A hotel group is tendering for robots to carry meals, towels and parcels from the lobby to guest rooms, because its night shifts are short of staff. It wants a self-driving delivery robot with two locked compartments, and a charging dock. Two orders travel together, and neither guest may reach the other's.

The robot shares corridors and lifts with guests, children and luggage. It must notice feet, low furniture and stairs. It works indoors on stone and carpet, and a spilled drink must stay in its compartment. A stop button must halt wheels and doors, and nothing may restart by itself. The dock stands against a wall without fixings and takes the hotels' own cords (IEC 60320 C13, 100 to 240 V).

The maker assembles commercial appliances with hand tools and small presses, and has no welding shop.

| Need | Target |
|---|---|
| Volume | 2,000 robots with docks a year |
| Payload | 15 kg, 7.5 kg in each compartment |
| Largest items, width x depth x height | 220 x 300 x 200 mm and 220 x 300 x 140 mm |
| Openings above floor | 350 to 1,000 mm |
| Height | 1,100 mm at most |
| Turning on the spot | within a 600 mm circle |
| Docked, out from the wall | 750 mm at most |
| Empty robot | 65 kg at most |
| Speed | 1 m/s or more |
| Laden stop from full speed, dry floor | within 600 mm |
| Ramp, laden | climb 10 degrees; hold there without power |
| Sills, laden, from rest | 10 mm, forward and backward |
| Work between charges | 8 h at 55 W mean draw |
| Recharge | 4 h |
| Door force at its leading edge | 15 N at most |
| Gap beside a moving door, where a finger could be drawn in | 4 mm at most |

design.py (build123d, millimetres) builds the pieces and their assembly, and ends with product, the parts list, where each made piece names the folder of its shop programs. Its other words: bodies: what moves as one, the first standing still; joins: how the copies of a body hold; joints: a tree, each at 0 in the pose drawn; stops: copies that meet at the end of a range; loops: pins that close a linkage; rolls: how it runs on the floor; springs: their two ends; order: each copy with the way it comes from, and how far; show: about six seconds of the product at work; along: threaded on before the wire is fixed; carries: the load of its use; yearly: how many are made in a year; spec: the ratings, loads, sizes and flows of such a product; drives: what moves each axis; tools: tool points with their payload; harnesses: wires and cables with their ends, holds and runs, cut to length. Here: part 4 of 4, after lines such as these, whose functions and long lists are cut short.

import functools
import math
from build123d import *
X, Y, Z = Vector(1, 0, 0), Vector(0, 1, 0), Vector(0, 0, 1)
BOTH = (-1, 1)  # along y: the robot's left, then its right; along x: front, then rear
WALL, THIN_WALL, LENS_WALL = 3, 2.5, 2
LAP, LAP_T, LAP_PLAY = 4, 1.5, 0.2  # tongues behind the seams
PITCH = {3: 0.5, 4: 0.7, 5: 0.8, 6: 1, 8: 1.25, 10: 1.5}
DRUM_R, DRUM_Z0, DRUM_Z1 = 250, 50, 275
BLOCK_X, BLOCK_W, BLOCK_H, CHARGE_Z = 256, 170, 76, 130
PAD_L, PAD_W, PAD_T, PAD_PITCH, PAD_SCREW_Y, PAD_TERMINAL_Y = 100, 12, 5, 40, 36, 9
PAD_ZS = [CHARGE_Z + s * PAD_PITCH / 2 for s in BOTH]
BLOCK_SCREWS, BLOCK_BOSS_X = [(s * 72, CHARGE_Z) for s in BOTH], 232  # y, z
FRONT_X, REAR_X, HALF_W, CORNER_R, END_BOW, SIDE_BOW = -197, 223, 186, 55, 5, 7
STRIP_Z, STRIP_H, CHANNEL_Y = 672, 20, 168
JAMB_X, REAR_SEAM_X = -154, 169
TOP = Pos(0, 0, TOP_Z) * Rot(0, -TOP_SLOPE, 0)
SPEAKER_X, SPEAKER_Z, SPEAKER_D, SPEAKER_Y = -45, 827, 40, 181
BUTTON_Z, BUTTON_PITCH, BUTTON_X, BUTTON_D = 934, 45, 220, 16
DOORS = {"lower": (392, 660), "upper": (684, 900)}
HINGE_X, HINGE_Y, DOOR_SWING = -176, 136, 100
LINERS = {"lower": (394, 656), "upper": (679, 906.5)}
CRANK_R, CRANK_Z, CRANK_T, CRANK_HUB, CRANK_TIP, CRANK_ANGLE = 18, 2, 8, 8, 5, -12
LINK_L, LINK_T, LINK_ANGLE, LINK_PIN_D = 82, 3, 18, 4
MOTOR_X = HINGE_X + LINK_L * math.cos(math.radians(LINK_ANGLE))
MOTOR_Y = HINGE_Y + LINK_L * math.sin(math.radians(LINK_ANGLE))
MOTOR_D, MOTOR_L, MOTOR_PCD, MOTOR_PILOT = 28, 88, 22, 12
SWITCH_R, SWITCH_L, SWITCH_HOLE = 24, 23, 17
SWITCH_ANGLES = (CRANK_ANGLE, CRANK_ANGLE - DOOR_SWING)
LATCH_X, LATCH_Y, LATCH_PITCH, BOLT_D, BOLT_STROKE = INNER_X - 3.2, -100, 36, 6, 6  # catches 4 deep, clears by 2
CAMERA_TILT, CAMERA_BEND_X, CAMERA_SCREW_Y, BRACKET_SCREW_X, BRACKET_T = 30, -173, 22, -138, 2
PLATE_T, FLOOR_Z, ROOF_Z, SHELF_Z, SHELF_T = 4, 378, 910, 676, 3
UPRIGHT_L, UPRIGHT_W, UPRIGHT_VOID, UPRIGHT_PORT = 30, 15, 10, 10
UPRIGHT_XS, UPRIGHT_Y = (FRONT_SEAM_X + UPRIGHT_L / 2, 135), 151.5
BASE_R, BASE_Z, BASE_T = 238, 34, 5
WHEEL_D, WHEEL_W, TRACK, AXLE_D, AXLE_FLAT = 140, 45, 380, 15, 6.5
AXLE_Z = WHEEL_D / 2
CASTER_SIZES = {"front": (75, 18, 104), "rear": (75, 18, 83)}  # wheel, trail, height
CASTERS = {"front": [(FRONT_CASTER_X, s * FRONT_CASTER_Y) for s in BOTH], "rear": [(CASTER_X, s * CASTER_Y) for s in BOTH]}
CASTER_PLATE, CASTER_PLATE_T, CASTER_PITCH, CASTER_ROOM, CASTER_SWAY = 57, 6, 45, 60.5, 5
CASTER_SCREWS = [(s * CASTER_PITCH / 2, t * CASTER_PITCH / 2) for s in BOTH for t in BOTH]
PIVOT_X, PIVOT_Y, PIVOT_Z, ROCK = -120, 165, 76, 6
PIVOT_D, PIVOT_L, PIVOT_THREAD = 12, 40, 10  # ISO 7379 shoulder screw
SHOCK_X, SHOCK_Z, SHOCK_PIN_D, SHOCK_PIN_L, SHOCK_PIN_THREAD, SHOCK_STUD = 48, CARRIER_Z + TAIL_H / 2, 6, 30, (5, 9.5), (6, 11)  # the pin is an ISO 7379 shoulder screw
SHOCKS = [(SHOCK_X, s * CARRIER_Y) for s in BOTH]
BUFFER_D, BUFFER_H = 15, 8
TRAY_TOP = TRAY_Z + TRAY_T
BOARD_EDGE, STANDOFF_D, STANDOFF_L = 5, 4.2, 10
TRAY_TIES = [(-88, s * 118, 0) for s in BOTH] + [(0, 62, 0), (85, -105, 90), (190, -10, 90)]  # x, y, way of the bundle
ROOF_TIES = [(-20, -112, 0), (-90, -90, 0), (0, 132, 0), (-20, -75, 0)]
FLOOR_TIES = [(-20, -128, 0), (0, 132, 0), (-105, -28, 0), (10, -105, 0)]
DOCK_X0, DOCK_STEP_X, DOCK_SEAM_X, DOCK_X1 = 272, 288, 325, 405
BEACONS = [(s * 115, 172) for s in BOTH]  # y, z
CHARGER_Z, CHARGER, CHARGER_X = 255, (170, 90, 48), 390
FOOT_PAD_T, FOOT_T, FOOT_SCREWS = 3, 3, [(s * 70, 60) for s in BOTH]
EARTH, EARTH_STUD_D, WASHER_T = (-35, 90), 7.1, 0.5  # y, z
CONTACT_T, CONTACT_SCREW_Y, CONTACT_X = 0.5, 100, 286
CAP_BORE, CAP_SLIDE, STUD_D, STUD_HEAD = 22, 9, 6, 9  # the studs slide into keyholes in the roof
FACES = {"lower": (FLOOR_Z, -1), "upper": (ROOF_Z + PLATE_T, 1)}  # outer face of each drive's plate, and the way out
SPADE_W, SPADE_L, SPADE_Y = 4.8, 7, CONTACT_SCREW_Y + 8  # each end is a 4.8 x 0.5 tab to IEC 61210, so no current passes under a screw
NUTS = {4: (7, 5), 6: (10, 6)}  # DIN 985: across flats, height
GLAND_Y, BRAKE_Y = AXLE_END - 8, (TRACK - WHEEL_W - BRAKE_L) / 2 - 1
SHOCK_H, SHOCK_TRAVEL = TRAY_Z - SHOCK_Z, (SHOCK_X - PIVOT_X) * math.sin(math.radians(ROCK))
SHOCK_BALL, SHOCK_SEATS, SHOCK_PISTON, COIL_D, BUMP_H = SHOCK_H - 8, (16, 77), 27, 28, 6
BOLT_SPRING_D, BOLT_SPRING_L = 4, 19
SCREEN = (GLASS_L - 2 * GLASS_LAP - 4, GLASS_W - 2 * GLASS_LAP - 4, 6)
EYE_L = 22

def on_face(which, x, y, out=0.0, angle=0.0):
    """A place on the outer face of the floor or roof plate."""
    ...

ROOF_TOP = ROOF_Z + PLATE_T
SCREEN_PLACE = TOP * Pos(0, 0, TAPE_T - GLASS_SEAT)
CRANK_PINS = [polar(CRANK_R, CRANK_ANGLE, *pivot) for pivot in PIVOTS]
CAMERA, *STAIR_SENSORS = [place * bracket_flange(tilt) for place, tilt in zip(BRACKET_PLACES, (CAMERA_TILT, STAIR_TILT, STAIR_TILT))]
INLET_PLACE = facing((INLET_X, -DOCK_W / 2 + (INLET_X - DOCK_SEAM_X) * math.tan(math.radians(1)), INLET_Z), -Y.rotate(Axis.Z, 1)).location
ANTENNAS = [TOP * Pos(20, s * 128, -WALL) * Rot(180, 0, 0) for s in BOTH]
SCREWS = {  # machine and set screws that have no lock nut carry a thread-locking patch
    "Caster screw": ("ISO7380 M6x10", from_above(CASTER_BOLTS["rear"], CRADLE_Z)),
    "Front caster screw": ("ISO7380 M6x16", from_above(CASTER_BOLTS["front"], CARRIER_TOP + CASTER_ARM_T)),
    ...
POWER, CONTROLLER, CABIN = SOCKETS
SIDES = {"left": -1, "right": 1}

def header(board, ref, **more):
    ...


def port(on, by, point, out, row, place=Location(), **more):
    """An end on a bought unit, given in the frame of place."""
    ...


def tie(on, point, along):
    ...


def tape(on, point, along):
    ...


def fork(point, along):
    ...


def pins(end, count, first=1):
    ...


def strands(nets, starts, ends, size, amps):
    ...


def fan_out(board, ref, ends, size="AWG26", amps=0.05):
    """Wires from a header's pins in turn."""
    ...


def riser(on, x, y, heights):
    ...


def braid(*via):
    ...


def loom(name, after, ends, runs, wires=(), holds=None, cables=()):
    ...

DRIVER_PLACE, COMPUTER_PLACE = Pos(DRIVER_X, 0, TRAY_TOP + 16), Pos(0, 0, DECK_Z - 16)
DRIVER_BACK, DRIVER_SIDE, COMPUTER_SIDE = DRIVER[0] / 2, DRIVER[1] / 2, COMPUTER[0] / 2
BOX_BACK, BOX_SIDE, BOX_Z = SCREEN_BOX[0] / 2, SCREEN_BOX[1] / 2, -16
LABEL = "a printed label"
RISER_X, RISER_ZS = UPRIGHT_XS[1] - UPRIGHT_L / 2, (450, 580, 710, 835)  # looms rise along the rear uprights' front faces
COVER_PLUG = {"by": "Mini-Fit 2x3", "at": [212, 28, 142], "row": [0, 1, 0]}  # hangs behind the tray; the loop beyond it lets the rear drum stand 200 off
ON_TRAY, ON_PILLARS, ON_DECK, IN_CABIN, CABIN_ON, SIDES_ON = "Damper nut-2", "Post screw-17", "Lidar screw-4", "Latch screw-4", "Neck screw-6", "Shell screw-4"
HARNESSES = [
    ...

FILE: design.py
    loom("Door loom", IN_CABIN, {
        "J2": header(CABIN, "J2", keyed=LABEL), "J3": header(CABIN, "J3", keyed=LABEL),
        **{f"m{n}": port(f"Door motor-{n}", "JST PH 6", (0, 0, -PLATE_T - MOTOR_L), -Z, X, on_face(which, MOTOR_X, MOTOR_Y)) for n, which in enumerate(DOORS, 1)},
        **{f"s{2 * n + k + 1}": port(f"End switch-{2 * n + k + 1}", "lead", (SWITCH_R + SWITCH_L, 0, 3.5), X, Y, on_face(which, MOTOR_X, MOTOR_Y, 0, angle))
           for n, which in enumerate(DOORS) for k, angle in enumerate(SWITCH_ANGLES)}},
        [["s1", 60, "t0"], ["s2", 150, [-105, 95, 373], [-50, 115, 373], "t0"], braid("t0", 175, [50, 145, 367], [70, 155, 385], "r1", 133, "r2", 133, "r3", 128, "r4", 100, "y"),
         braid("m1", 275, [-70, 162, 515], [70, 158, 535], "r2"), braid("m2", 280, [-70, 152, 778], [70, 148, 790], "r4"),
         ["y", 120, [102, 125, 955], "J2"], ["y", 135, [82, 105, 952], "J3"], ["y", 95, [50, 142, 935], "t3"], ["t3", 60, "s3"], ["t3", 150, [-50, 115, 919], [-105, 95, 919], "s4"]],
        [wire for n in (1, 2) for wire in fan_out(CABIN, f"J{n + 1}", pins(f"m{n}", 6) + pins(f"s{2 * n - 1}", 3) + pins(f"s{2 * n}", 3), amps=[0.4] * 2 + [0.02] * 10)],
        {"t0": tie("Floor plate-1", (*FLOOR_TIES[1][:2], FLOOR_Z - 2.2), X), **riser("Upright-4", RISER_X - 3.6, UPRIGHT_Y + 2, RISER_ZS),
         "y": fork((74, 155, 914), Z), "t3": tie("Roof plate-1", (*ROOF_TIES[2][:2], ROOF_TOP + 2.2), -X)}),
    loom("Lower latch lead", IN_CABIN, {"J4": header(CABIN, "J4", keyed=LABEL), "coil": port("Latch solenoid-1", "lead", (9, 0, 6), X, Y, on_face("lower", LATCH_X, LATCH_Y))},
         [["coil", 145, "t0", 220, [50, -140, 368], [61, -158, 380], [80, -172, 395], "r1", 138, "r2", 138, "r3", 143, "r4", 200, [100, -163, 895], [80, -162, 905], [78, -162, 925], [88, -150, 940], [88, -95, 942], "J4"]], fan_out(CABIN, "J4", pins("coil", 2), amps=0.21),
         {"t0": tie("Floor plate-1", (*FLOOR_TIES[0][:2], FLOOR_Z - 1.5), X), **riser("Upright-3", RISER_X + 4, -UPRIGHT_Y - UPRIGHT_W / 2 - 1.5, (465, 600, 735, 875))}),
    loom("Upper latch lead", IN_CABIN, {"J5": header(CABIN, "J5", keyed=LABEL), "coil": port("Latch solenoid-2", "lead", (9, 0, 6), X, Y, on_face("upper", LATCH_X, LATCH_Y))},
         [["coil", 150, [-110, -106, 917], [-60, -90, 922], "t", 135, [75, -58, 940], "J5"]], fan_out(CABIN, "J5", pins("coil", 2), amps=0.21), {"t": tie("Roof plate-1", (*ROOF_TIES[3][:2], ROOF_TOP + 1.5), X)}),
    loom("Reader lead", SIDES_ON, {"a": port("Code reader-1", "JST GH 4", (JAMB_X, 0, STRIP_Z - 5), X, Y), "b": port("Touch screen-1", "USB-A", (15, -BOX_SIDE, BOX_Z), -Y, X, SCREEN_PLACE)},
         [["a", 120, [-110, -25, 670], "g1", 140, [-92, -142, 668], [-85, -156, 695], "g2", 380, [40, -165, 800], [61, -155, 890], [61, -155, 925], [35, -135, 952], "b"]],
         holds={"g1": tape("Shelf-1", (-100, -85, SHELF_Z - 2), -Y), "g2": tape("Left shell-1", (-65, -HALF_W + WALL + 4, 725), (1, 0, 1))}, cables=[{"kind": "USB cable", "d": 3.5, "from": "a", "to": "b", "amps": 0.2}]),

    loom("Screen feed", SIDES_ON, {"J8": header(CABIN, "J8"), "scr": port("Touch screen-1", "JST XH 4", (BOX_BACK, -30, BOX_Z), X, Y, SCREEN_PLACE)},
         [["J8", 145, [85, 25, 952], [65, 10, 930], [80, -20, 945], "scr"]], fan_out(CABIN, "J8", pins("scr", 4), "AWG22", [0.9, 0.9, 0.01, 0.01])),
    # The buttons have solder tags and short tails that end in these sockets
    loom("Button loom", SIDES_ON, {"J9": header(CABIN, "J9"), "stop": port("Stop button-1", "JST PH 4", (BUTTON_X - 28, 0, BUTTON_Z), -X, Y),
                                   **{f"b{n}": port(f"Push button-{n}", "JST PH 2", (BUTTON_X - 22, s * BUTTON_PITCH, BUTTON_Z), -X, Y, keyed=LABEL) for n, s in enumerate(BOTH, 1)}},
         [["J9", 20, "y"], ["y", 90, [150, 22, 958], [165, 10, 940], "stop"], *[["y", 130, [145, s * 50, 958], [168, s * 62, 940], f"b{n}"] for n, s in enumerate(BOTH, 1)]],
         fan_out(CABIN, "J9", pins("stop", 4) + pins("b1", 2) + pins("b2", 2)), {"y": fork((131, 2, 948), Z)}),
    loom("Charge lead", "Pad screw-4", {"plug": {**COVER_PLUG, "out": [0, 0, -1], "mates": "Tail loom.cover", "after": "@rear drum"}, "ir": port("Dock receiver-1", "JST GH 4", (BLOCK_X - EYE_L, 0, CHARGE_Z), -X, Z),
                                        **{f"r{n}": port(f"Terminal screw-{n}", "ring M3", (BLOCK_X, PAD_TERMINAL_Y, z), Y, -X) for n, z in enumerate(PAD_ZS, 1)}},
         [["r1", 85, [242, 44, 110], [228, 26, 110], "y"], ["r2", 100, [242, 46, 142], [230, 28, 120], "y"], ["ir", 40, [218, 8, 124], "y"],
          braid("y", 34, "g", 250, [208, -54, 104], [182, -42, 146], [168, -4, 140], [180, 24, 104], [204, 28, 102], "plug")],
         strands("GND VCHG", pins("plug", 2), ["r1.1", "r2.1"], "AWG18 silicone", 6) + strands("+3V3 GND IR_LEFT IR_RIGHT", pins("plug", 4, 3), pins("ir", 4), "AWG26", 0.05),
         {"y": fork((223, 2, 106), (0, -1, -0.4)), "g": {**tape("Rear drum-1", (BLOCK_BOSS_X - WALL - 3.2, -28, 94), -Y), "after": "Block screw-2"}}),
    loom("Dock mains", "Mains inlet-1", {"in": port("Mains inlet-1", "spade 4.8", (0, 0, -24), -Z, Y, INLET_PLACE, pitch=12), "ac": port("Charger-1", "pluggable 5.08 3", (CHARGER_X - 24, -70, CHARGER_Z - CHARGER[1] / 2), -Z, Y),
                                         "pe": port("Earth stud-1", "ring M4", (DOCK_X1 + FOOT_T - STANDOFF_L, *EARTH), -Y, -X)},
         [["in", 40, "y"], {"via": ["y", 115, "ac"], "cover": "sleeve"}, ["y", 105, [365, -62, 105], [390, -72, 96], "pe"]],
         [[net, f"in.{k}", f"ac.{k}", f"0.75 mm2 {colour}", 2] for k, (net, colour) in enumerate((("L", "brown"), ("PE", "green-yellow"), ("N", "blue")), 1)] + [["PE", "in.2", "pe.1", "0.75 mm2 green-yellow"]],
         {"y": fork((343, -92, 92), (0, 1, 0.5))}),
    loom("Dock output", "Mains inlet-1", {"dc": port("Charger-1", "XT30", (CHARGER_X - 24, 50, CHARGER_Z - CHARGER[1] / 2), -Z, Y),
                                          **{f"r{n}": port(f"Dock contact-{n}", "spade 4.8", (CONTACT_X + CONTACT_T / 2, SPADE_Y + SPADE_L, z), Y, Z) for n, z in enumerate(PAD_ZS, 1)}},
         [["dc", 130, [366, 62, 150], "y"], *[["y", 85, [305, 148, z], f"r{n}"] for n, z in enumerate((114, 146), 1)]], strands("GND VCHG", pins("dc", 2), ["r1.1", "r2.1"], "AWG18 silicone", 6), {"y": fork((340, 122, 130), (-1, 1, 0))}),
    loom("Beacon lead", "Mains inlet-1", {"aux": port("Charger-1", "JST PH 4", (CHARGER_X - 24, 10, CHARGER_Z - CHARGER[1] / 2), -Z, Y),
                                          **{f"b{n}": port(f"Dock beacon-{n}", "JST PH 2", (DOCK_X0 + EYE_L, *place), X, Z) for n, place in enumerate(BEACONS, 1)}},
         [["aux", 30, "y"], *[["y", 165, [335, s * 50, 150], [325, s * 100, 168], f"b{n}"] for n, s in enumerate(BOTH, 1)]],
         strands("+5V GND " * 2, pins("aux", 4), pins("b1", 2) + pins("b2", 2), "AWG26", 0.05), {"y": fork((360, 10, 180), -Z)}),
    loom("Mains cord", "Mains plug-1", {"a": port("Mains inlet-1", "C13", (32, -8.5, 12), X, Y, INLET_PLACE, drawn="Mains plug-1"), "wall": {"by": "open", "at": [470, -177, 4], "out": [-1, 0, 0], "body": "dock"}},
         [["a", 135, "wall"]], cables=[{"kind": "3x0.75 mains cord", "d": 6.2, "from": "a", "to": "wall", "amps": 2}]),
]
for n, (side, s) in enumerate(SIDES.items(), 1):
    name, lights = side.title(), f"J{5 + n}"
    HARNESSES += [
        loom(f"{name} wheel lead", ON_TRAY, {"hub": port(f"Hub stator-{n}", "lead", (0, s * GLAND_Y, AXLE_Z + 14), Z, X), "uvw": port("Wheel driver-1", "MR30", (-2, s * DRIVER_SIDE, 0), Y * s, X, DRIVER_PLACE),
                                             "enc": port("Wheel driver-1", "JST PH 7", (-25, s * DRIVER_SIDE, 0), Y * s, X, DRIVER_PLACE)},
             [{"via": ["hub", 200, [0, s * 104, 160], [-30, s * 114, 200], "t"], "cover": "braid"}, ["t", 70, [-120, s * 114, 186], "uvw"], ["t", 100, [-140, s * 116, 184], "enc"]],
             strands("U V W", pins("hub", 3), pins("uvw", 3), "AWG18 silicone", 6.3) + strands("+5V GND HALL_U HALL_V HALL_W ENC_A ENC_B", pins("hub", 7, 4), pins("enc", 7), "AWG28 flex", 0.05),
             {"t": tie("Electronics tray-1", (*TRAY_TIES[n - 1][:2], TRAY_TOP + 3.8), -X)}),
        loom(f"{name} side loom", SIDES_ON, {
            lights: header(CABIN, lights, keyed=LABEL), "front": header(f"Short light-{n}", "J1"), "strip": header(f"Long light-{n}", "J1"), "ear": header(f"Short light-{n + 2}", "J1"),
            "spk": port(f"Speaker-{n}", "lead", (SPEAKER_X, s * (SPEAKER_Y - 14), SPEAKER_Z), -Y * s, X), "amp": port("Touch screen-1", "JST PH 2", (36, s * BOX_SIDE, BOX_Z), Y * s, X, SCREEN_PLACE, keyed=LABEL)},
            [["front", 115, [-105, s * 62, 667], "g1", 145, [-68, s * 145, 668], [-30, s * 155, 690], "g2"], ["strip", 80, [6, s * 151, 685], "g2"], ["g2", 110, [30, s * 178, 772], "g3", 68, "y1"], ["spk", 145, [10, s * 157, 828], "y1"],
             ["ear", 120, [10, s * 162, 880], [45, s * 162, 850], "y1"], ["y1", 48, "y2"], ["y2", 125, [75, s * 135, 950], [98, s * 98, 952], lights], ["y2", 150, [55, s * 140, 942], [30, s * 115, 925], [45, s * 90, 940], "amp"]],
            fan_out(CABIN, lights, pins("front", 2) + pins("strip", 2) + pins("ear", 2), amps=0.15) + strands("SPK_A SPK_B", pins("amp", 2), pins("spk", 2), "AWG26", 0.6),
            {"g1": tape("Shelf-1", (-75, s * 115, SHELF_Z - 1.5), Y * s), "g2": tape(f"{name} shell-1", (0, s * (HALF_W - WALL - 1.8), 730), Z), "g3": tape(f"{name} shell-1", (60, s * (HALF_W - WALL - 2.4), 815), Z),
             "y1": fork((65, s * 162, 875), Z), "y2": fork((65, s * 162, 920), Z)}),
        loom(f"{name} antenna lead", "Antenna-2", {"a": port(f"Antenna-{n}", "lead", (-20, 0, 1), (0, 0.8 * s, 0.6), X, ANTENNAS[n - 1]),
                                                   "b": port("Touch screen-1", "U.FL", (-5, s * 85, -SCREEN[2]), -Z, X, SCREEN_PLACE, exit=[0, s, 0])},
             [["a", 45, "b"]], cables=[{"kind": "coax", "d": 1.13, "from": "a", "to": "b"}]),
    ]


# ======== The product
def some(name, *numbers):
    return [f"{name}-{n}" for n in numbers]


def run(name, first, last):
    return some(name, *range(first, last + 1))


def put(copies, way=Z, travel=60):
    return {"put": [copies] if isinstance(copies, str) else copies, "from": list(way), "travel": travel}


def led_in(copies, *moves):
    return {"put": [copies] if isinstance(copies, str) else copies, "path": [list(move) for move in moves]}


def drive_in(name, first=1, last=None):
    """Steps for some or all screws of a name, one step for each way that they point."""
    size, places = SCREWS[name]
    ways = {}
    for n in range(first, (last or len(places)) + 1):
        ways.setdefault(tuple(round(v, 4) + 0.0 for v in places[n - 1].z_axis.direction), []).append(f"{name}-{n}")
    return [put(copies, way, float(size.split("x")[1]) + 2) for way, copies in ways.items()]


def aside(name, steps, way, travel):
    return [{"group": name, "steps": steps}, put("@" + name, way, travel)]


def made(material, finish, *names, **more):
    return {name: {"folder": name.lower().replace(" ", "_"), "material": material, "finish": finish, **more} for name in names}


def bought(name, finish, material, grams, threads=(), **more):
    return {"bought": name, "finish": finish, "material": material, "grams": grams, **({"threads": list(threads)} if threads else {}), **more}


def thread(d, x, y, z0, z1, male=False):
    return {"male": male, "d": d, "pitch": PITCH.get(d, 1), "from": [x, y, z0], "to": [x, y, z1]}


HUB_MOTOR = "5.5 inch hub servo motor 24 V 150 W, 5 N m, with tyre, sealed bearings, 1024-line encoder and spring-applied 5 N m brake"
FRONT_CASTER, CASTER = (f"twin-wheel swivel castor {d} mm, {top} high, 50 kg, polyurethane, plate tapped M6" for d, _, top in CASTER_SIZES.values())
DAMPER = "coil-over oil damper, 35 stroke, 2 N s/mm, spring 5 N/mm set to 70 N, with helper spring, bump rubber and ball mount"
CASTER_THREADS = {end: [thread(6, x, y, top, top - CASTER_PLATE_T) for x, y in CASTER_SCREWS] for end, (_, _, top) in CASTER_SIZES.items()}
GEARMOTOR = "planetary gear motor 28 mm, 24 V 6 W, 264:1, with Hall encoder"  # 13.5 mN m x 264 x 0.6 = 2.1 N m; a hand on the open door turns it back
SOLENOID = "solenoid bolt 24 V 5 W, 6 mm stroke, spring return"
PIECES = {
    **made("PC-ABS", "white plastic", "Front drum", "Rear drum", "Shoulder", "Cabin pan", "Front surround", "Left shell", "Right shell", "Rear shell", "Lower door", "Upper door", "Left ear", "Right ear"),
    **made("PC-ABS", "black plastic", "Skirt", "Charge block", "Ear grille"),
    **made("PC-ABS", "#6b6c71 paint", "Top cap"),
    **made("ABS", "light grey plastic", "Lower liner", "Upper liner"),
    **made("ABS V0", "white plastic", "Dock front", "Dock back"),
    **made("PC", "#fffdf0 plastic", "Light bar", "Side diffuser", "Ear lens"),  # opal
    **made("PC", "#14181a plastic", "Camera window"),  # smoked, clear to infrared
    **made("PC", "clear", "Oval window"),  # optical grade, 88% in visible light: the reader and its green lamp work through it
    **made("mild steel S235", "zinc steel", "Base plate", "Caster bracket", "Axle clamp", "Caster arm", "Electronics tray", "Deck", "Dock foot"),
    **made("galvanised steel DX51D", "zinc steel", "Battery tray", "Battery clamp"),
    **made("free-cutting steel 11SMnPb30", "zinc steel", "Neck post"),
    **made("alloy steel 42CrMo4", "nickel", "Lower shaft", "Upper shaft"),
    **made("sintered steel", "blackened steel", "Crank", "Door lever"),
    **made("aluminium 5052-H32", "aluminium", "Floor plate", "Shelf", "Roof plate", "Lower door plate", "Upper door plate", "Camera bracket", "Stair bracket"),
    **made("aluminium 6061-T6", "aluminium", "Left wheel carrier", "Right wheel carrier", "Pillar", "Tray post", "Battery post", "Liner rail"),
    **made("aluminium 6063-T6", "aluminium", "Upright", "Lower hinge profile", "Upper hinge profile", "Pivot fork"),
    **made("brass C260", "brass", "Door link"),
    **made("brass C360", "nickel", "Charge pad"),
    **made("phosphor bronze", "nickel", "Dock contact", flexible=True),
    **made("foam", "black rubber", "Battery pad", "Lower gasket", "Upper gasket", "Liner seal", "Screen tape"),
    **made("FR4", "green plastic", "Power board", "Controller board", "Cabin board"),
    **made("FR4", "white plastic", "Long light", "Short light"),
    "Hub stator": bought(HUB_MOTOR, "steel", "steel", 1900),
    "Hub wheel": bought(HUB_MOTOR, "dark grey plastic", "aluminium", 1400),
    "Caster plate": bought(CASTER, "zinc steel", "steel", 160, CASTER_THREADS["rear"]),
    "Caster fork": bought(CASTER, "zinc steel", "steel", 110),
    "Caster wheel": bought(CASTER, "dark grey plastic", "PA6", 160),
    "Front caster plate": bought(FRONT_CASTER, "zinc steel", "steel", 160, CASTER_THREADS["front"]),
    "Front caster fork": bought(FRONT_CASTER, "zinc steel", "steel", 250),
    "Front caster wheel": bought(FRONT_CASTER, "dark grey plastic", "PA6", 160),
    "Pivot bush": bought("oiled sintered bronze flanged bush 12 x 16 x 12, flange 20 x 2", "bronze", "sintered bronze", 9),
    "Pivot screw": bought("shoulder screw ISO 7379 12 x 40, M10, with locking patch", "blackened steel", "steel", 62, [thread(PIVOT_THREAD, 0, 0, 0, -16, True)]),
    "Rebound stop": bought(f"rubber buffer {BUFFER_D} x {BUFFER_H} with M4 stud", "black rubber", "rubber NR", 4, [thread(4, 0, 0, 0, -BASE_T, True)]),
    "Damper body": bought(DAMPER, "black paint", "aluminium", 35),
    "Damper rod": bought(DAMPER, "chrome", "steel", 30),
    "Damper mount": bought(DAMPER, "zinc steel", "steel", 28, [thread(SHOCK_STUD[0], 0, 0, SHOCK_H, SHOCK_H + SHOCK_STUD[1], True)]),
    "Damper spring": bought(DAMPER, "red paint", "spring steel", 38),
    "Bump stop": bought(DAMPER, "black rubber", "rubber NR", 1),
    "Damper screw": bought("shoulder screw ISO 7379 6 x 30, M5, with locking patch", "blackened steel", "steel", 11, [thread(SHOCK_PIN_THREAD[0], 0, 0, 0, -SHOCK_PIN_THREAD[1], True)]),
    "Damper nut": bought("lock nut M6, DIN 985", "zinc steel", "steel", 2.4, [thread(6, 0, 0, 0, NUTS[6][1])]),
    "Shelf nut": bought("lock nut M4, DIN 985", "zinc steel", "steel", 1, [thread(4, 0, 0, 0, NUTS[4][1])]),
    "Battery": bought("LiFePO4 battery pack 25.6 V 20 Ah with 30 A protection board that wakes on charge, thermistor, CAN charge gauge and switch input", "#1f5fb0 plastic", "ABS", 5600),
    "Wheel driver": bought("two-channel hub servo driver 24 V, 15 A a channel, CAN with end resistor, wired 24 V torque-off input, 1000 uF, coasts when unpowered", "black paint", "aluminium", 450),
    "Computer": bought("navigation computer 12 V 15 W in finned case", "dark grey paint", "aluminium", 650),
    "Lidar": bought("planar laser scanner 270 degrees 25 m, USB 5 V 2.5 W", "black plastic", "PC", 190),
    "Fan": bought("fan 60 x 15, 12 V 1.5 W", "black plastic", "PBT", 35),
    "Drop sensor": bought("infrared time-of-flight drop sensor 3.3 V", "black plastic", "ABS", 8),
    "Stair sensor": bought("laser time-of-flight range sensor 2 m, 3.3 V, 100 Hz, pulse-width output", "black plastic", "ABS", 10, [thread(3, 0, s * CAMERA_SCREW_Y, 0, -6) for s in BOTH]),
    "Dock receiver": bought("two-channel infrared docking receiver 3.3 V, 16 mm panel case", "black plastic", "PC", 6, [thread(BUTTON_D, 0, 0, 0, -10, True)]),
    "Dock beacon": bought("coded infrared docking beacon 5 V 0.2 W, 16 mm panel case", "black plastic", "PC", 6, [thread(BUTTON_D, 0, 0, 0, -10, True)]),
    "Bumper edge": bought("self-adhesive safety contact edge 17 x 16, 690 long, with 8k2 end resistor", "black rubber", "rubber EPDM", 140),
    "Grommet": bought("open rubber grommet for a 30 mm hole in 4 mm plate", "black rubber", "rubber EPDM", 3),
    "Board standoff": {"bought": "STANDOFF M3x10"},
    "Lidar standoff": {"bought": "STANDOFF M3x14"},
    "Dock pad": {"bought": "FOOT 20x3"},
    "Dock buffer": {"bought": "FOOT 20x12"},
    "Earth stud": {"bought": "STANDOFF M4x10"},
    "Earth washer": bought("toothed lock washer M4, DIN 6798 A", "zinc steel", "spring steel", 0.2),
    "Arm pin": bought("spring pin 4 x 16, ISO 8752", "blackened steel", "spring steel", 1),
    "Cap stud": bought("shoulder screw for plastics 4.2 x 13, shoulder 6 x 4.2", "zinc steel", "steel", 3, [{**thread(4.2, 0, 0, 0, -13, True), "pitch": -1.8}]),
    "Shaft clip": {"bought": "DIN6799 9"},
    "Shaft washer": bought("large washer 4.3 x 12 x 1, ISO 7093, 300 HV", "zinc steel", "steel", 0.8),
    "Door bush": bought("oiled sintered bronze flanged bush 10 x 13 x 8, flange 16 x 2", "bronze", "sintered bronze", 4),
    "Middle bush": bought("oiled sintered bronze bush 8 x 12 x 12", "bronze", "sintered bronze", 5),
    "Link pin": bought("hardened shoulder screw 4 x 3.3, M3, with locking patch", "blackened steel", "steel", 1, [thread(3, 0, 0, 0, -5, True)]),
    "Door motor": bought(GEARMOTOR, "steel", "steel", 200, [thread(3, s * MOTOR_PCD / 2, 0, -PLATE_T, -PLATE_T - 6) for s in BOTH]),
    "Door motor shaft": bought(GEARMOTOR, "steel", "steel", 8),
    "End switch": bought("inductive proximity switch 8 x 7 x 23, 12 V NPN, with lead", "#e0a020 plastic", "PBT", 6),
    "Latch solenoid": bought(SOLENOID, "zinc steel", "steel", 45),
    "Latch bolt": bought(SOLENOID, "steel", "steel", 7),
    "Latch spring": bought(SOLENOID, "steel", "spring steel", 0.1),
    "Code reader": bought("USB code reader module 5 V 1 W with green lamp", "black plastic", "ABS", 30),
    "Depth camera": bought("USB depth camera 5 V 2.5 W", "dark grey paint", "aluminium", 55, [thread(3, 0, s * CAMERA_SCREW_Y, 0, -6) for s in BOTH]),
    "Touch screen": bought("8 inch touch screen computer 12 V 10 W with cover glass, microphones, amplifier, Wi-Fi and 4G", "#101214 plastic", "glass", 620),
    "Antenna": bought("self-adhesive Wi-Fi and 4G patch antenna with U.FL lead", "black plastic", "PET", 2),
    "Speaker": bought("loudspeaker 40 mm 4 ohm 3 W", "black paint", "steel", 30),
    "Stop button": bought("emergency stop switch 16 mm, latching, two NC contacts 30 V 2 A", "red plastic", "PA6", 20, [thread(BUTTON_D, 0, 0, 0, -10, True)]),
    "Push button": bought("push switch 16 mm, 30 V 2 A", "stainless steel", "stainless steel", 15, [thread(BUTTON_D, 0, 0, 0, -10, True)]),
    "Button nut": bought("panel ring nut M16x1", "black plastic", "PA6", 1, [thread(BUTTON_D, 0, 0, 0, 4)]),
    "Warning label": bought("self-adhesive label 130 x 60, printed: Do not lean - robot can tip over", "#e0a020 plastic", "PET", 2),
    "Charger": bought("enclosed battery charger 100-240 V to 28.8 V 6 A, limited to a 50 mA wake-up current until it finds a battery, with standby output", "aluminium", "aluminium", 850),
    "Mains inlet": bought("IEC C14 inlet 250 V 10 A with switch and 4 A fuse, snap-in", "black plastic", "PA6", 25),
    "Mains plug": bought("angled IEC C13 plug of the mains cord", "black plastic", "PVC", 35),
    **{name: {"bought": size} for name, (size, _) in SCREWS.items()},
}

BODIES, JOINTS, DRIVES, LOOPS, STOPS, SPRINGS, JOINS = {"frame": []}, [], [], [], [], [], []
for n, (side, s) in enumerate(SIDES.items(), 1):
    pair, four, carrier, shock = (2 * n - 1, 2 * n), (4 * n - 3, 4 * n), f"{side.title()} wheel carrier-1", SHOCKS[n - 1]
    BODIES[f"{side} carrier"] = [carrier, *[f"{piece}-{n}" for piece in ("Axle clamp", "Hub stator", "Caster arm", "Front caster plate", "Damper screw")],
                                 *some("Pivot bush", *pair), *some("Clamp screw", *pair), *run("Carrier screw", *four), *run("Front caster screw", *four)]
    BODIES[f"{side} wheel"] = [f"Hub wheel-{n}"]
    JOINTS += [{"name": f"{side} suspension", "type": "hinge", "on": "frame", "moves": f"{side} carrier", "at": [PIVOT_X, s * PIVOT_Y, PIVOT_Z], "axis": [0, -1, 0], "range": [-ROCK, ROCK], "holds_by": "load"},
               {"name": f"{side} wheel", "type": "hinge", "on": f"{side} carrier", "moves": f"{side} wheel", "at": [0, s * TRACK / 2, AXLE_Z], "axis": [0, -1, 0]}]
    DRIVES.append({"joint": f"{side} wheel", "by": [f"Hub stator-{n}", f"Hub wheel-{n}"], "rated": 5, "peak": 9, "speed": 984, "brake": True})
    BODIES[f"{side} damper"], BODIES[f"{side} damper rod"] = [f"Damper body-{n}"], [f"Damper rod-{n}", f"Bump stop-{n}"]
    JOINTS += [{"name": f"{side} damper eye", "type": "hinge", "on": f"{side} carrier", "moves": f"{side} damper", "at": [*shock, SHOCK_Z], "axis": [0, 1, 0]},
               {"name": f"{side} damper stroke", "type": "slide", "on": f"{side} damper", "moves": f"{side} damper rod", "at": [*shock, SHOCK_Z + SHOCK_PISTON], "axis": [0, 0, 1], "range": [-SHOCK_TRAVEL, SHOCK_TRAVEL]}]
    LOOPS.append({"type": "ball", "between": [f"{side} damper rod", "frame"], "at": [*shock, SHOCK_Z + SHOCK_BALL], "axis": [0, 1, 0]})
    SPRINGS.append({"copy": f"Damper spring-{n}", "from": [f"{side} damper", [*shock, SHOCK_Z + SHOCK_SEATS[0]]], "to": [f"{side} damper rod", [*shock, SHOCK_Z + SHOCK_SEATS[1]]]})
    STOPS += [{"joint": f"{side} suspension", "at": ROCK, "between": [f"Damper body-{n}", f"Bump stop-{n}"]}, {"joint": f"{side} suspension", "at": -ROCK, "between": [carrier, f"Rebound stop-{n}"]}]
    shell, ear = f"{side.title()} shell-1", f"{side.title()} ear-1"
    JOINS += [[f"Pivot bush-{k}", carrier, "press"] for k in pair]
    JOINS += [[copy, shell, "glue"] for copy in (f"Side diffuser-{n}", f"Long light-{n}", f"Short light-{n + 2}", f"Speaker-{n}")]
    JOINS += [[f"Ear lens-{n}", ear, "glue"], [f"Ear grille-{n}", ear, "glue"], [f"Antenna-{n}", "Top cap-1", "glue"]]
    for k, end, piece, on in ((n, "front", "Front caster", f"{side} carrier"), (n + 2, "rear", "Caster", "frame")):
        (x, y), (d, trail, top) = CASTERS[end][n - 1], CASTER_SIZES[end]
        BODIES[f"caster fork {k}"], BODIES[f"caster wheel {k}"] = [f"{piece} fork-{n}"], [f"{piece} wheel-{n}"]
        JOINTS += [{"name": f"caster swivel {k}", "type": "hinge", "on": on, "moves": f"caster fork {k}", "at": [x, y, top - 10], "axis": [0, 0, 1]},
                   {"name": f"caster roll {k}", "type": "hinge", "on": f"caster fork {k}", "moves": f"caster wheel {k}", "at": [x + trail, y, d / 2], "axis": [0, -1, 0]}]
for n, which in enumerate(DOORS, 1):
    name, (face, out) = which.title(), FACES[which]
    link_z = face + out * (CRANK_Z + CRANK_T + LINK_T / 2)
    BODIES[f"{which} door"] = [f"{name} door-1", f"{name} door plate-1", f"{name} shaft-1", f"Shaft clip-{n}", f"Door lever-{n}", f"Shaft washer-{n}", f"Shaft screw-{n}", f"{name} hinge profile-1", *run("Arm pin", 2 * n - 1, 2 * n),
                               *run("Door screw", 4 * n - 3, 4 * n), *run("Arm screw", 4 * n - 3, 4 * n), *[f"{piece}-{2 * n - 1}" for piece in ("Crank set screw", "Link pin")]]
    BODIES[f"{which} crank"] = [f"Door motor shaft-{n}", f"Crank-{n}", *[f"{piece}-{2 * n}" for piece in ("Crank set screw", "Link pin")]]
    JOINS += [[f"Arm pin-{k}", copy, "press"] for k in (2 * n - 1, 2 * n) for copy in (f"{name} hinge profile-1", f"{name} shaft-1")]
    BODIES[f"{which} link"], BODIES[f"{which} bolt"] = [f"Door link-{n}"], [f"Latch bolt-{n}"]
    JOINTS += [{"name": f"{which} latch", "type": "slide", "on": "frame", "moves": f"{which} bolt", "at": [LATCH_X, LATCH_Y, face], "axis": [0, 0, out], "range": [0, BOLT_STROKE]},
               {"name": f"{which} door", "type": "hinge", "on": "frame", "moves": f"{which} door", "at": [HINGE_X, HINGE_Y, sum(DOORS[which]) / 2], "axis": [0, 0, -1], "range": [0, DOOR_SWING], "after": {f"{which} latch": BOLT_STROKE}},
               {"name": f"{which} crank", "type": "hinge", "on": "frame", "moves": f"{which} crank", "at": [MOTOR_X, MOTOR_Y, face], "axis": [0, 0, -1]},
               {"name": f"{which} link", "type": "hinge", "on": f"{which} door", "moves": f"{which} link", "at": [*CRANK_PINS[0], link_z], "axis": [0, 0, 1]}]
    SPRINGS.append({"copy": f"Latch spring-{n}", "from": ["frame", [LATCH_X, LATCH_Y, face + out * BOLT_SPRING_L]], "to": [f"{which} bolt", [LATCH_X, LATCH_Y, face]]})
    STOPS.append({"joint": f"{which} door", "at": DOOR_SWING, "between": [f"Door lever-{n}", f"Door stop-{n}"]})
    LOOPS.append({"between": [f"{which} link", f"{which} crank"], "at": [*CRANK_PINS[1], link_z], "axis": [0, 0, 1]})
    DRIVES += [{"joint": f"{which} door", "by": [f"Door motor-{n}", f"Door motor shaft-{n}"], "rated": 2, "peak": 3, "speed": 50},
               {"joint": f"{which} latch", "by": [f"Latch solenoid-{n}", f"Latch bolt-{n}"], "rated": 1.5, "peak": 5, "speed": 60}]  # the motor first presses the door off the bolt
# Standoffs and the earth stud are self-clinching
JOINS += [["Earth stud-1", "Dock foot-1", "press"]] + [[copy, "Electronics tray-1", "press"] for copy in run("Board standoff", 1, 8)]
JOINS += [[copy, "Roof plate-1", "press"] for copy in run("Board standoff", 9, 14) + ["Door bush-2"]]
JOINS += [[copy, "Deck-1", "press"] for copy in run("Lidar standoff", 1, 4)]
# Feet, foam, lights, diffusers, speakers, reader, antennas and bumper are held by adhesive tape
JOINS += [[copy, "Dock foot-1", "glue"] for copy in run("Dock pad", 1, 4)] + [[copy, "Dock front-1", "glue"] for copy in some("Dock buffer", 1, 2)]
JOINS += [[copy, "Front surround-1", "glue"] for copy in ("Short light-1", "Short light-2", "Code reader-1", "Lower gasket-1", "Upper gasket-1", "Liner seal-1", "Liner seal-2")]
JOINS += [["Door bush-1", "Floor plate-1", "press"], ["Middle bush-1", "Shelf-1", "press"], ["Oval window-1", "Light bar-1", "glue"], ["Screen tape-1", "Top cap-1", "glue"], ["Warning label-1", "Rear shell-1", "glue"],
          ["Touch screen-1", "Screen tape-1", "glue"], ["Bumper edge-1", "Skirt-1", "glue"], ["Mains inlet-1", "Dock back-1", "snap"],
          ["Battery pad-1", "Battery clamp-1", "glue"], ["Battery pad-2", "Battery clamp-2", "glue"],
          ["Mains plug-1", "Mains inlet-1", "press"]]  # the plug holds by its contact springs and pulls out by hand


def caster(piece, n):
    return put([f"{piece} {part}-{n}" for part in ("plate", "fork", "wheel")], -Z)


def wheel_steps(n, side):
    a, b, four, out = 2 * n - 1, 2 * n, (4 * n - 3, 4 * n), Y * SIDES[side]
    return aside(f"wheel unit {n}", [
        {"put": [f"{side.title()} wheel carrier-1"]}, put(f"Pivot bush-{a}", -Y, 60), put(f"Pivot bush-{b}", Y, 60), put(f"Pivot fork-{n}", -Z), put(f"Pivot screw-{n}", out, 80),
        put([f"Damper {part}-{n}" for part in ("body", "rod", "mount", "spring")] + [f"Bump stop-{n}"]), put(f"Damper screw-{n}", -out),
        put([f"Hub stator-{n}", f"Hub wheel-{n}"], -Z, 100), put(f"Axle clamp-{n}", -Z), *drive_in("Clamp screw", a, b),
        put(f"Caster arm-{n}"), *drive_in("Carrier screw", *four), caster("Front caster", n), *drive_in("Front caster screw", *four)], Z, 180)


def door_steps(n, which):
    name, out, a, b = which.title(), Z * FACES[which][1], 2 * n - 1, 2 * n
    return [
        *aside(f"{which} leaf", [{"put": [f"{name} door plate-1"]}, put(f"{name} hinge profile-1", -X), *drive_in("Arm screw", 4 * n - 3, 4 * n), put(f"{name} door-1", -X), *drive_in("Door screw", 4 * n - 3, 4 * n)], -X, 120),
        *aside(f"{which} spindle", [{"put": [f"{name} shaft-1"]}, put(f"Door lever-{n}", out, 20), put(f"Shaft washer-{n}", out, 20), *drive_in("Shaft screw", n, n),
                                    *drive_in("Crank set screw", a, a)], out, 340),
        put(f"Shaft clip-{n}", X, 14), put(some("Arm pin", a, b), X, 40), put(f"Door link-{n}", out), put(some("Link pin", a, b), out, 20),
        put([f"Latch solenoid-{n}", f"Latch bolt-{n}", f"Latch spring-{n}"], out), *drive_in("Latch screw", a, b)]


def plate_steps(n, which, plate):
    out, a, b = Z * FACES[which][1], 2 * n - 1, 2 * n
    return [{"put": [plate]}, put(f"Door bush-{n}", Z, 20), put(some("Grommet", a + 2, b + 2), out, 20), put([f"Door motor-{n}", f"Door motor shaft-{n}"], -out, 30), *drive_in("Motor screw", a, b),
            put(f"Crank-{n}", out, 20), *drive_in("Crank set screw", b, b), put(some("End switch", a, b), out, 20), *drive_in("Switch screw", a, b), *drive_in("Door stop", n, n)]


def side_steps(n, side):
    out, name = Y * SIDES[side], side.title()
    ear = aside(f"{side} ear", [{"put": [f"{name} ear-1"]}, put([f"Ear lens-{n}", f"Ear grille-{n}"], -out, 30)], out, 40)
    steps = [{"put": [f"{name} shell-1"]}, put([f"Long light-{n}", f"Short light-{n + 2}"], out), put(f"Side diffuser-{n}", out), put(f"Speaker-{n}", -out), *ear, *drive_in("Ear screw", 2 * n - 1, 2 * n)]
    return [{"group": f"{side} side", "steps": steps}, led_in(f"@{side} side", X * (LAP + 0.5), out * 120), *drive_in("Shell screw", 2 * n - 1, 2 * n)]


def sensor_steps(n, bracket, sensor, way):
    steps = [{"put": [bracket]}, put(sensor, -(CAMERA, *STAIR_SENSORS)[n - 1].z_axis.direction, 30), *drive_in("Camera screw", 2 * n - 1, 2 * n)]
    return aside(f"sensor {n}", steps, way, 60) + drive_in("Camera screw", 2 * n + 5, 2 * n + 6)


# Service, with the robot on its wheels: four screws at the back and one plug pair free the rear drum half and bare fuses, battery plug, fan and the front half's screws;
# the battery slides out backward once its rear clamp is off. Behind the rear shell lie the screws of cap and side shells, and the liners slide out.
# The cabin lifts off after three screws and four plugs, which frees shoulder, lidar and pan.
ORDER = [
    {"put": ["Base plate-1"]}, put("Skirt-1", -Z), *drive_in("Skirt screw"), put("Bumper edge-1", -X, 280), put(some("Rebound stop", 1, 2)),
    *aside("rear casters", [{"put": ["Caster bracket-1"]}, caster("Caster", 1), caster("Caster", 2), *drive_in("Caster screw")], Z, 120), *drive_in("Bracket screw"),
    *wheel_steps(1, "left"), *wheel_steps(2, "right"), *drive_in("Fork screw"),
    put(run("Tray post", 1, 6) + some("Battery post", 1, 2), Z, 100), *drive_in("Post screw", 7, 12), *drive_in("Battery screw", 5, 6),
    put("Battery tray-1", Z, 150), put("Battery-1", Z, 150), put(some("Drop sensor", 1, 2)), *drive_in("Unit screw", 5, 8),
    *[step for n in (1, 2) for step in aside(f"battery clamp {n}", [{"put": [f"Battery clamp-{n}"]}, put(f"Battery pad-{n}", -Z, 20)], Z, 100)], *drive_in("Battery screw", 1, 4),
    *aside("tray", [{"put": ["Electronics tray-1"]}, put(run("Board standoff", 1, 8), -Z, 20), put(["Power board-1", "Controller board-1"]), *drive_in("Board screw", 1, 8),
                    put("Wheel driver-1"), *drive_in("Unit screw", 1, 4)], Z, 60), *drive_in("Post screw", 1, 6), put(some("Damper nut", 1, 2), Z, 20),
    put(run("Pillar", 1, 5), Z, 200), *drive_in("Post screw", 13, 17),
    *aside("deck", [{"put": ["Deck-1"]}, put(run("Lidar standoff", 1, 4), -Z, 20), put(some("Grommet", 1, 2), Z, 20), put(run("Neck post", 1, 3)), *drive_in("Neck screw", 1, 3),
                    put(["Computer-1", "Fan-1"], -Z), *drive_in("Computer screw"), *drive_in("Fan screw")], Z, 60), *drive_in("Post screw", 18, 22),
    put("Lidar-1", Z, 120), *drive_in("Lidar screw"), put("Shoulder-1", Z, 130), *drive_in("Shoulder screw"),
    *aside("cabin", [
        *plate_steps(1, "lower", "Floor plate-1"), put(some("Liner rail", 1, 2)), *drive_in("Rail screw"), put(run("Upright", 1, 4), Z, 120), *drive_in("Upright screw", 1, 8),
        *aside("shelf", [{"put": ["Shelf-1"]}, put("Middle bush-1", -Z, 20)], Z, 270), *drive_in("Shelf screw"), put(some("Shelf nut", 1, 2), Y, 20), put(some("Shelf nut", 3, 4), -Y, 20),
        *aside("roof", [*plate_steps(2, "upper", "Roof plate-1"), put(run("Board standoff", 9, 14), -Z, 20), put("Cabin board-1"), *drive_in("Board screw", 9, 14)], Z, 120), *drive_in("Upright screw", 9, 16),
        *aside("surround", [{"put": ["Front surround-1"]}, put(["Lower gasket-1", "Upper gasket-1", "Short light-1", "Short light-2", "Code reader-1"], -X, 100), put(some("Liner seal", 1, 2), X),
                            put(["Light bar-1", "Camera window-1"], -X, 100), *drive_in("Lens screw"), put("Oval window-1", -X)], -X, 120), *drive_in("Surround screw"),
        *sensor_steps(1, "Camera bracket-1", "Depth camera-1", Z), *sensor_steps(2, "Stair bracket-1", "Stair sensor-1", -Z), *sensor_steps(3, "Stair bracket-2", "Stair sensor-2", -Z),
        *door_steps(1, "lower"), *door_steps(2, "upper"), put("Cabin pan-1", -Z), *drive_in("Pan screw")], Z, 60), *drive_in("Neck screw", 4, 6),
    *side_steps(1, "left"), *side_steps(2, "right"),
    {"group": "top", "steps": [{"put": ["Top cap-1"]}, put("Screen tape-1", TOP.z_axis.direction), put("Touch screen-1", TOP.z_axis.direction), put(some("Antenna", 1, 2) + some("Cap stud", 1, 2), -Z)]},
    led_in("@top", -X * CAP_SLIDE, Z * 100), *drive_in("Cap screw"),
    put(["Lower liner-1", "Upper liner-1"], X, 420),
    *aside("back", [{"put": ["Rear shell-1"]}, put(["Stop button-1", "Push button-1", "Push button-2", "Warning label-1"], X), put(run("Button nut", 1, 3), -X)], X, 120), *drive_in("Rear screw"), *drive_in("Liner screw"),
    put("Front drum-1", -X, 280), *drive_in("Front drum screw"),
    *aside("rear drum", [{"put": ["Charge block-1"]}, put(some("Charge pad", 1, 2) + ["Dock receiver-1"], X, 30), put("Button nut-4", -X), *drive_in("Pad screw"), *drive_in("Terminal screw"),
                         put("Rear drum-1", -X), *drive_in("Block screw")], X, 280), *drive_in("Rear drum screw"),
    *aside("dock", [{"put": ["Dock back-1"]}, *aside("dock foot", [{"put": ["Dock foot-1"]}, put("Earth stud-1", X, 20), put(run("Dock pad", 1, 4), -Z, 20)], X, 140), *drive_in("Dock screw", 7, 8),
                    put("Earth washer-1", -X, 100), *drive_in("Earth screw"), put("Charger-1", -X, 100), *drive_in("Charger screw"), put("Mains inlet-1", INLET_PLACE.z_axis.direction),
                    *aside("dock face", [{"put": ["Dock front-1"]}, put(some("Dock beacon", 1, 2), -X, 30), put(some("Button nut", 5, 6), X), put(some("Dock contact", 1, 2), X, 80), *drive_in("Contact screw"),
                                         put(some("Dock buffer", 1, 2), -X, 20)], -X, 60),
                    *drive_in("Dock screw", 1, 6), put("Mains plug-1", INLET_PLACE.z_axis.direction)], X, 60),
]
BODIES["dock"] = ["Dock front-1", "Dock back-1", "Dock foot-1", "Charger-1", "Mains inlet-1", "Mains plug-1", "Earth stud-1", "Earth washer-1", "Earth screw-1", *some("Dock buffer", 1, 2), *some("Dock contact", 1, 2),
                  *run("Contact screw", 1, 4), *run("Charger screw", 1, 4), *run("Dock screw", 1, 8), *run("Dock pad", 1, 4), *some("Dock beacon", 1, 2), *some("Button nut", 5, 6)]
TRIP = 600
JOINTS.append({"name": "undocking", "type": "slide", "on": "frame", "moves": "dock", "at": [BLOCK_X, 0, CHARGE_Z], "axis": [1, 0, 0], "range": [0, TRIP], "loose": True})

product = {
    "name": "Hotel delivery robot with charging dock",
    "yearly": 2000,
    "pieces": PIECES,
    "bodies": BODIES,
    "joins": JOINS,
    "joints": JOINTS,
    "drives": DRIVES,
    "loops": LOOPS,
    "stops": STOPS,
    "springs": SPRINGS,
    "rolls": {"along": [-1, 0, 0], "wheels": [["left wheel", "Hub wheel-1"], ["right wheel", "Hub wheel-2"], *[[f"caster roll {n}", *BODIES[f"caster wheel {n}"]] for n in range(1, 5)]]},
    "tools": [{"on": f"{which.title()} liner-1", "at": [10, 0, z0 + THIN_WALL], "payload_kg": 7.5} for which, (z0, _) in LINERS.items()],
    "carries": [{"on": [f"{which.title()} liner-1"], "newtons": 75} for which in LINERS],
    "harnesses": HARNESSES,
    "order": ORDER,
    "show": [{"light": True, "move": {"roll": TRIP, "undocking": TRIP}, "seconds": 1.5},
             {"move": {"upper latch": BOLT_STROKE, "lower latch": BOLT_STROKE}, "seconds": 0.2},
             {"move": {"upper door": DOOR_SWING, "lower door": DOOR_SWING}, "seconds": 2},
             {"move": {"upper door": 0, "lower door": 0}, "seconds": 2},
             {"move": {"upper latch": 0, "lower latch": 0}, "seconds": 0.2},
             {"move": {"roll": 0, "undocking": 0}, "seconds": 1.5}],
    "spec": {"size": [None, 2 * DRUM_R, 980], "grams": 59000, "volts": 25.6, "watts": 55, "run_hours": 8},
}
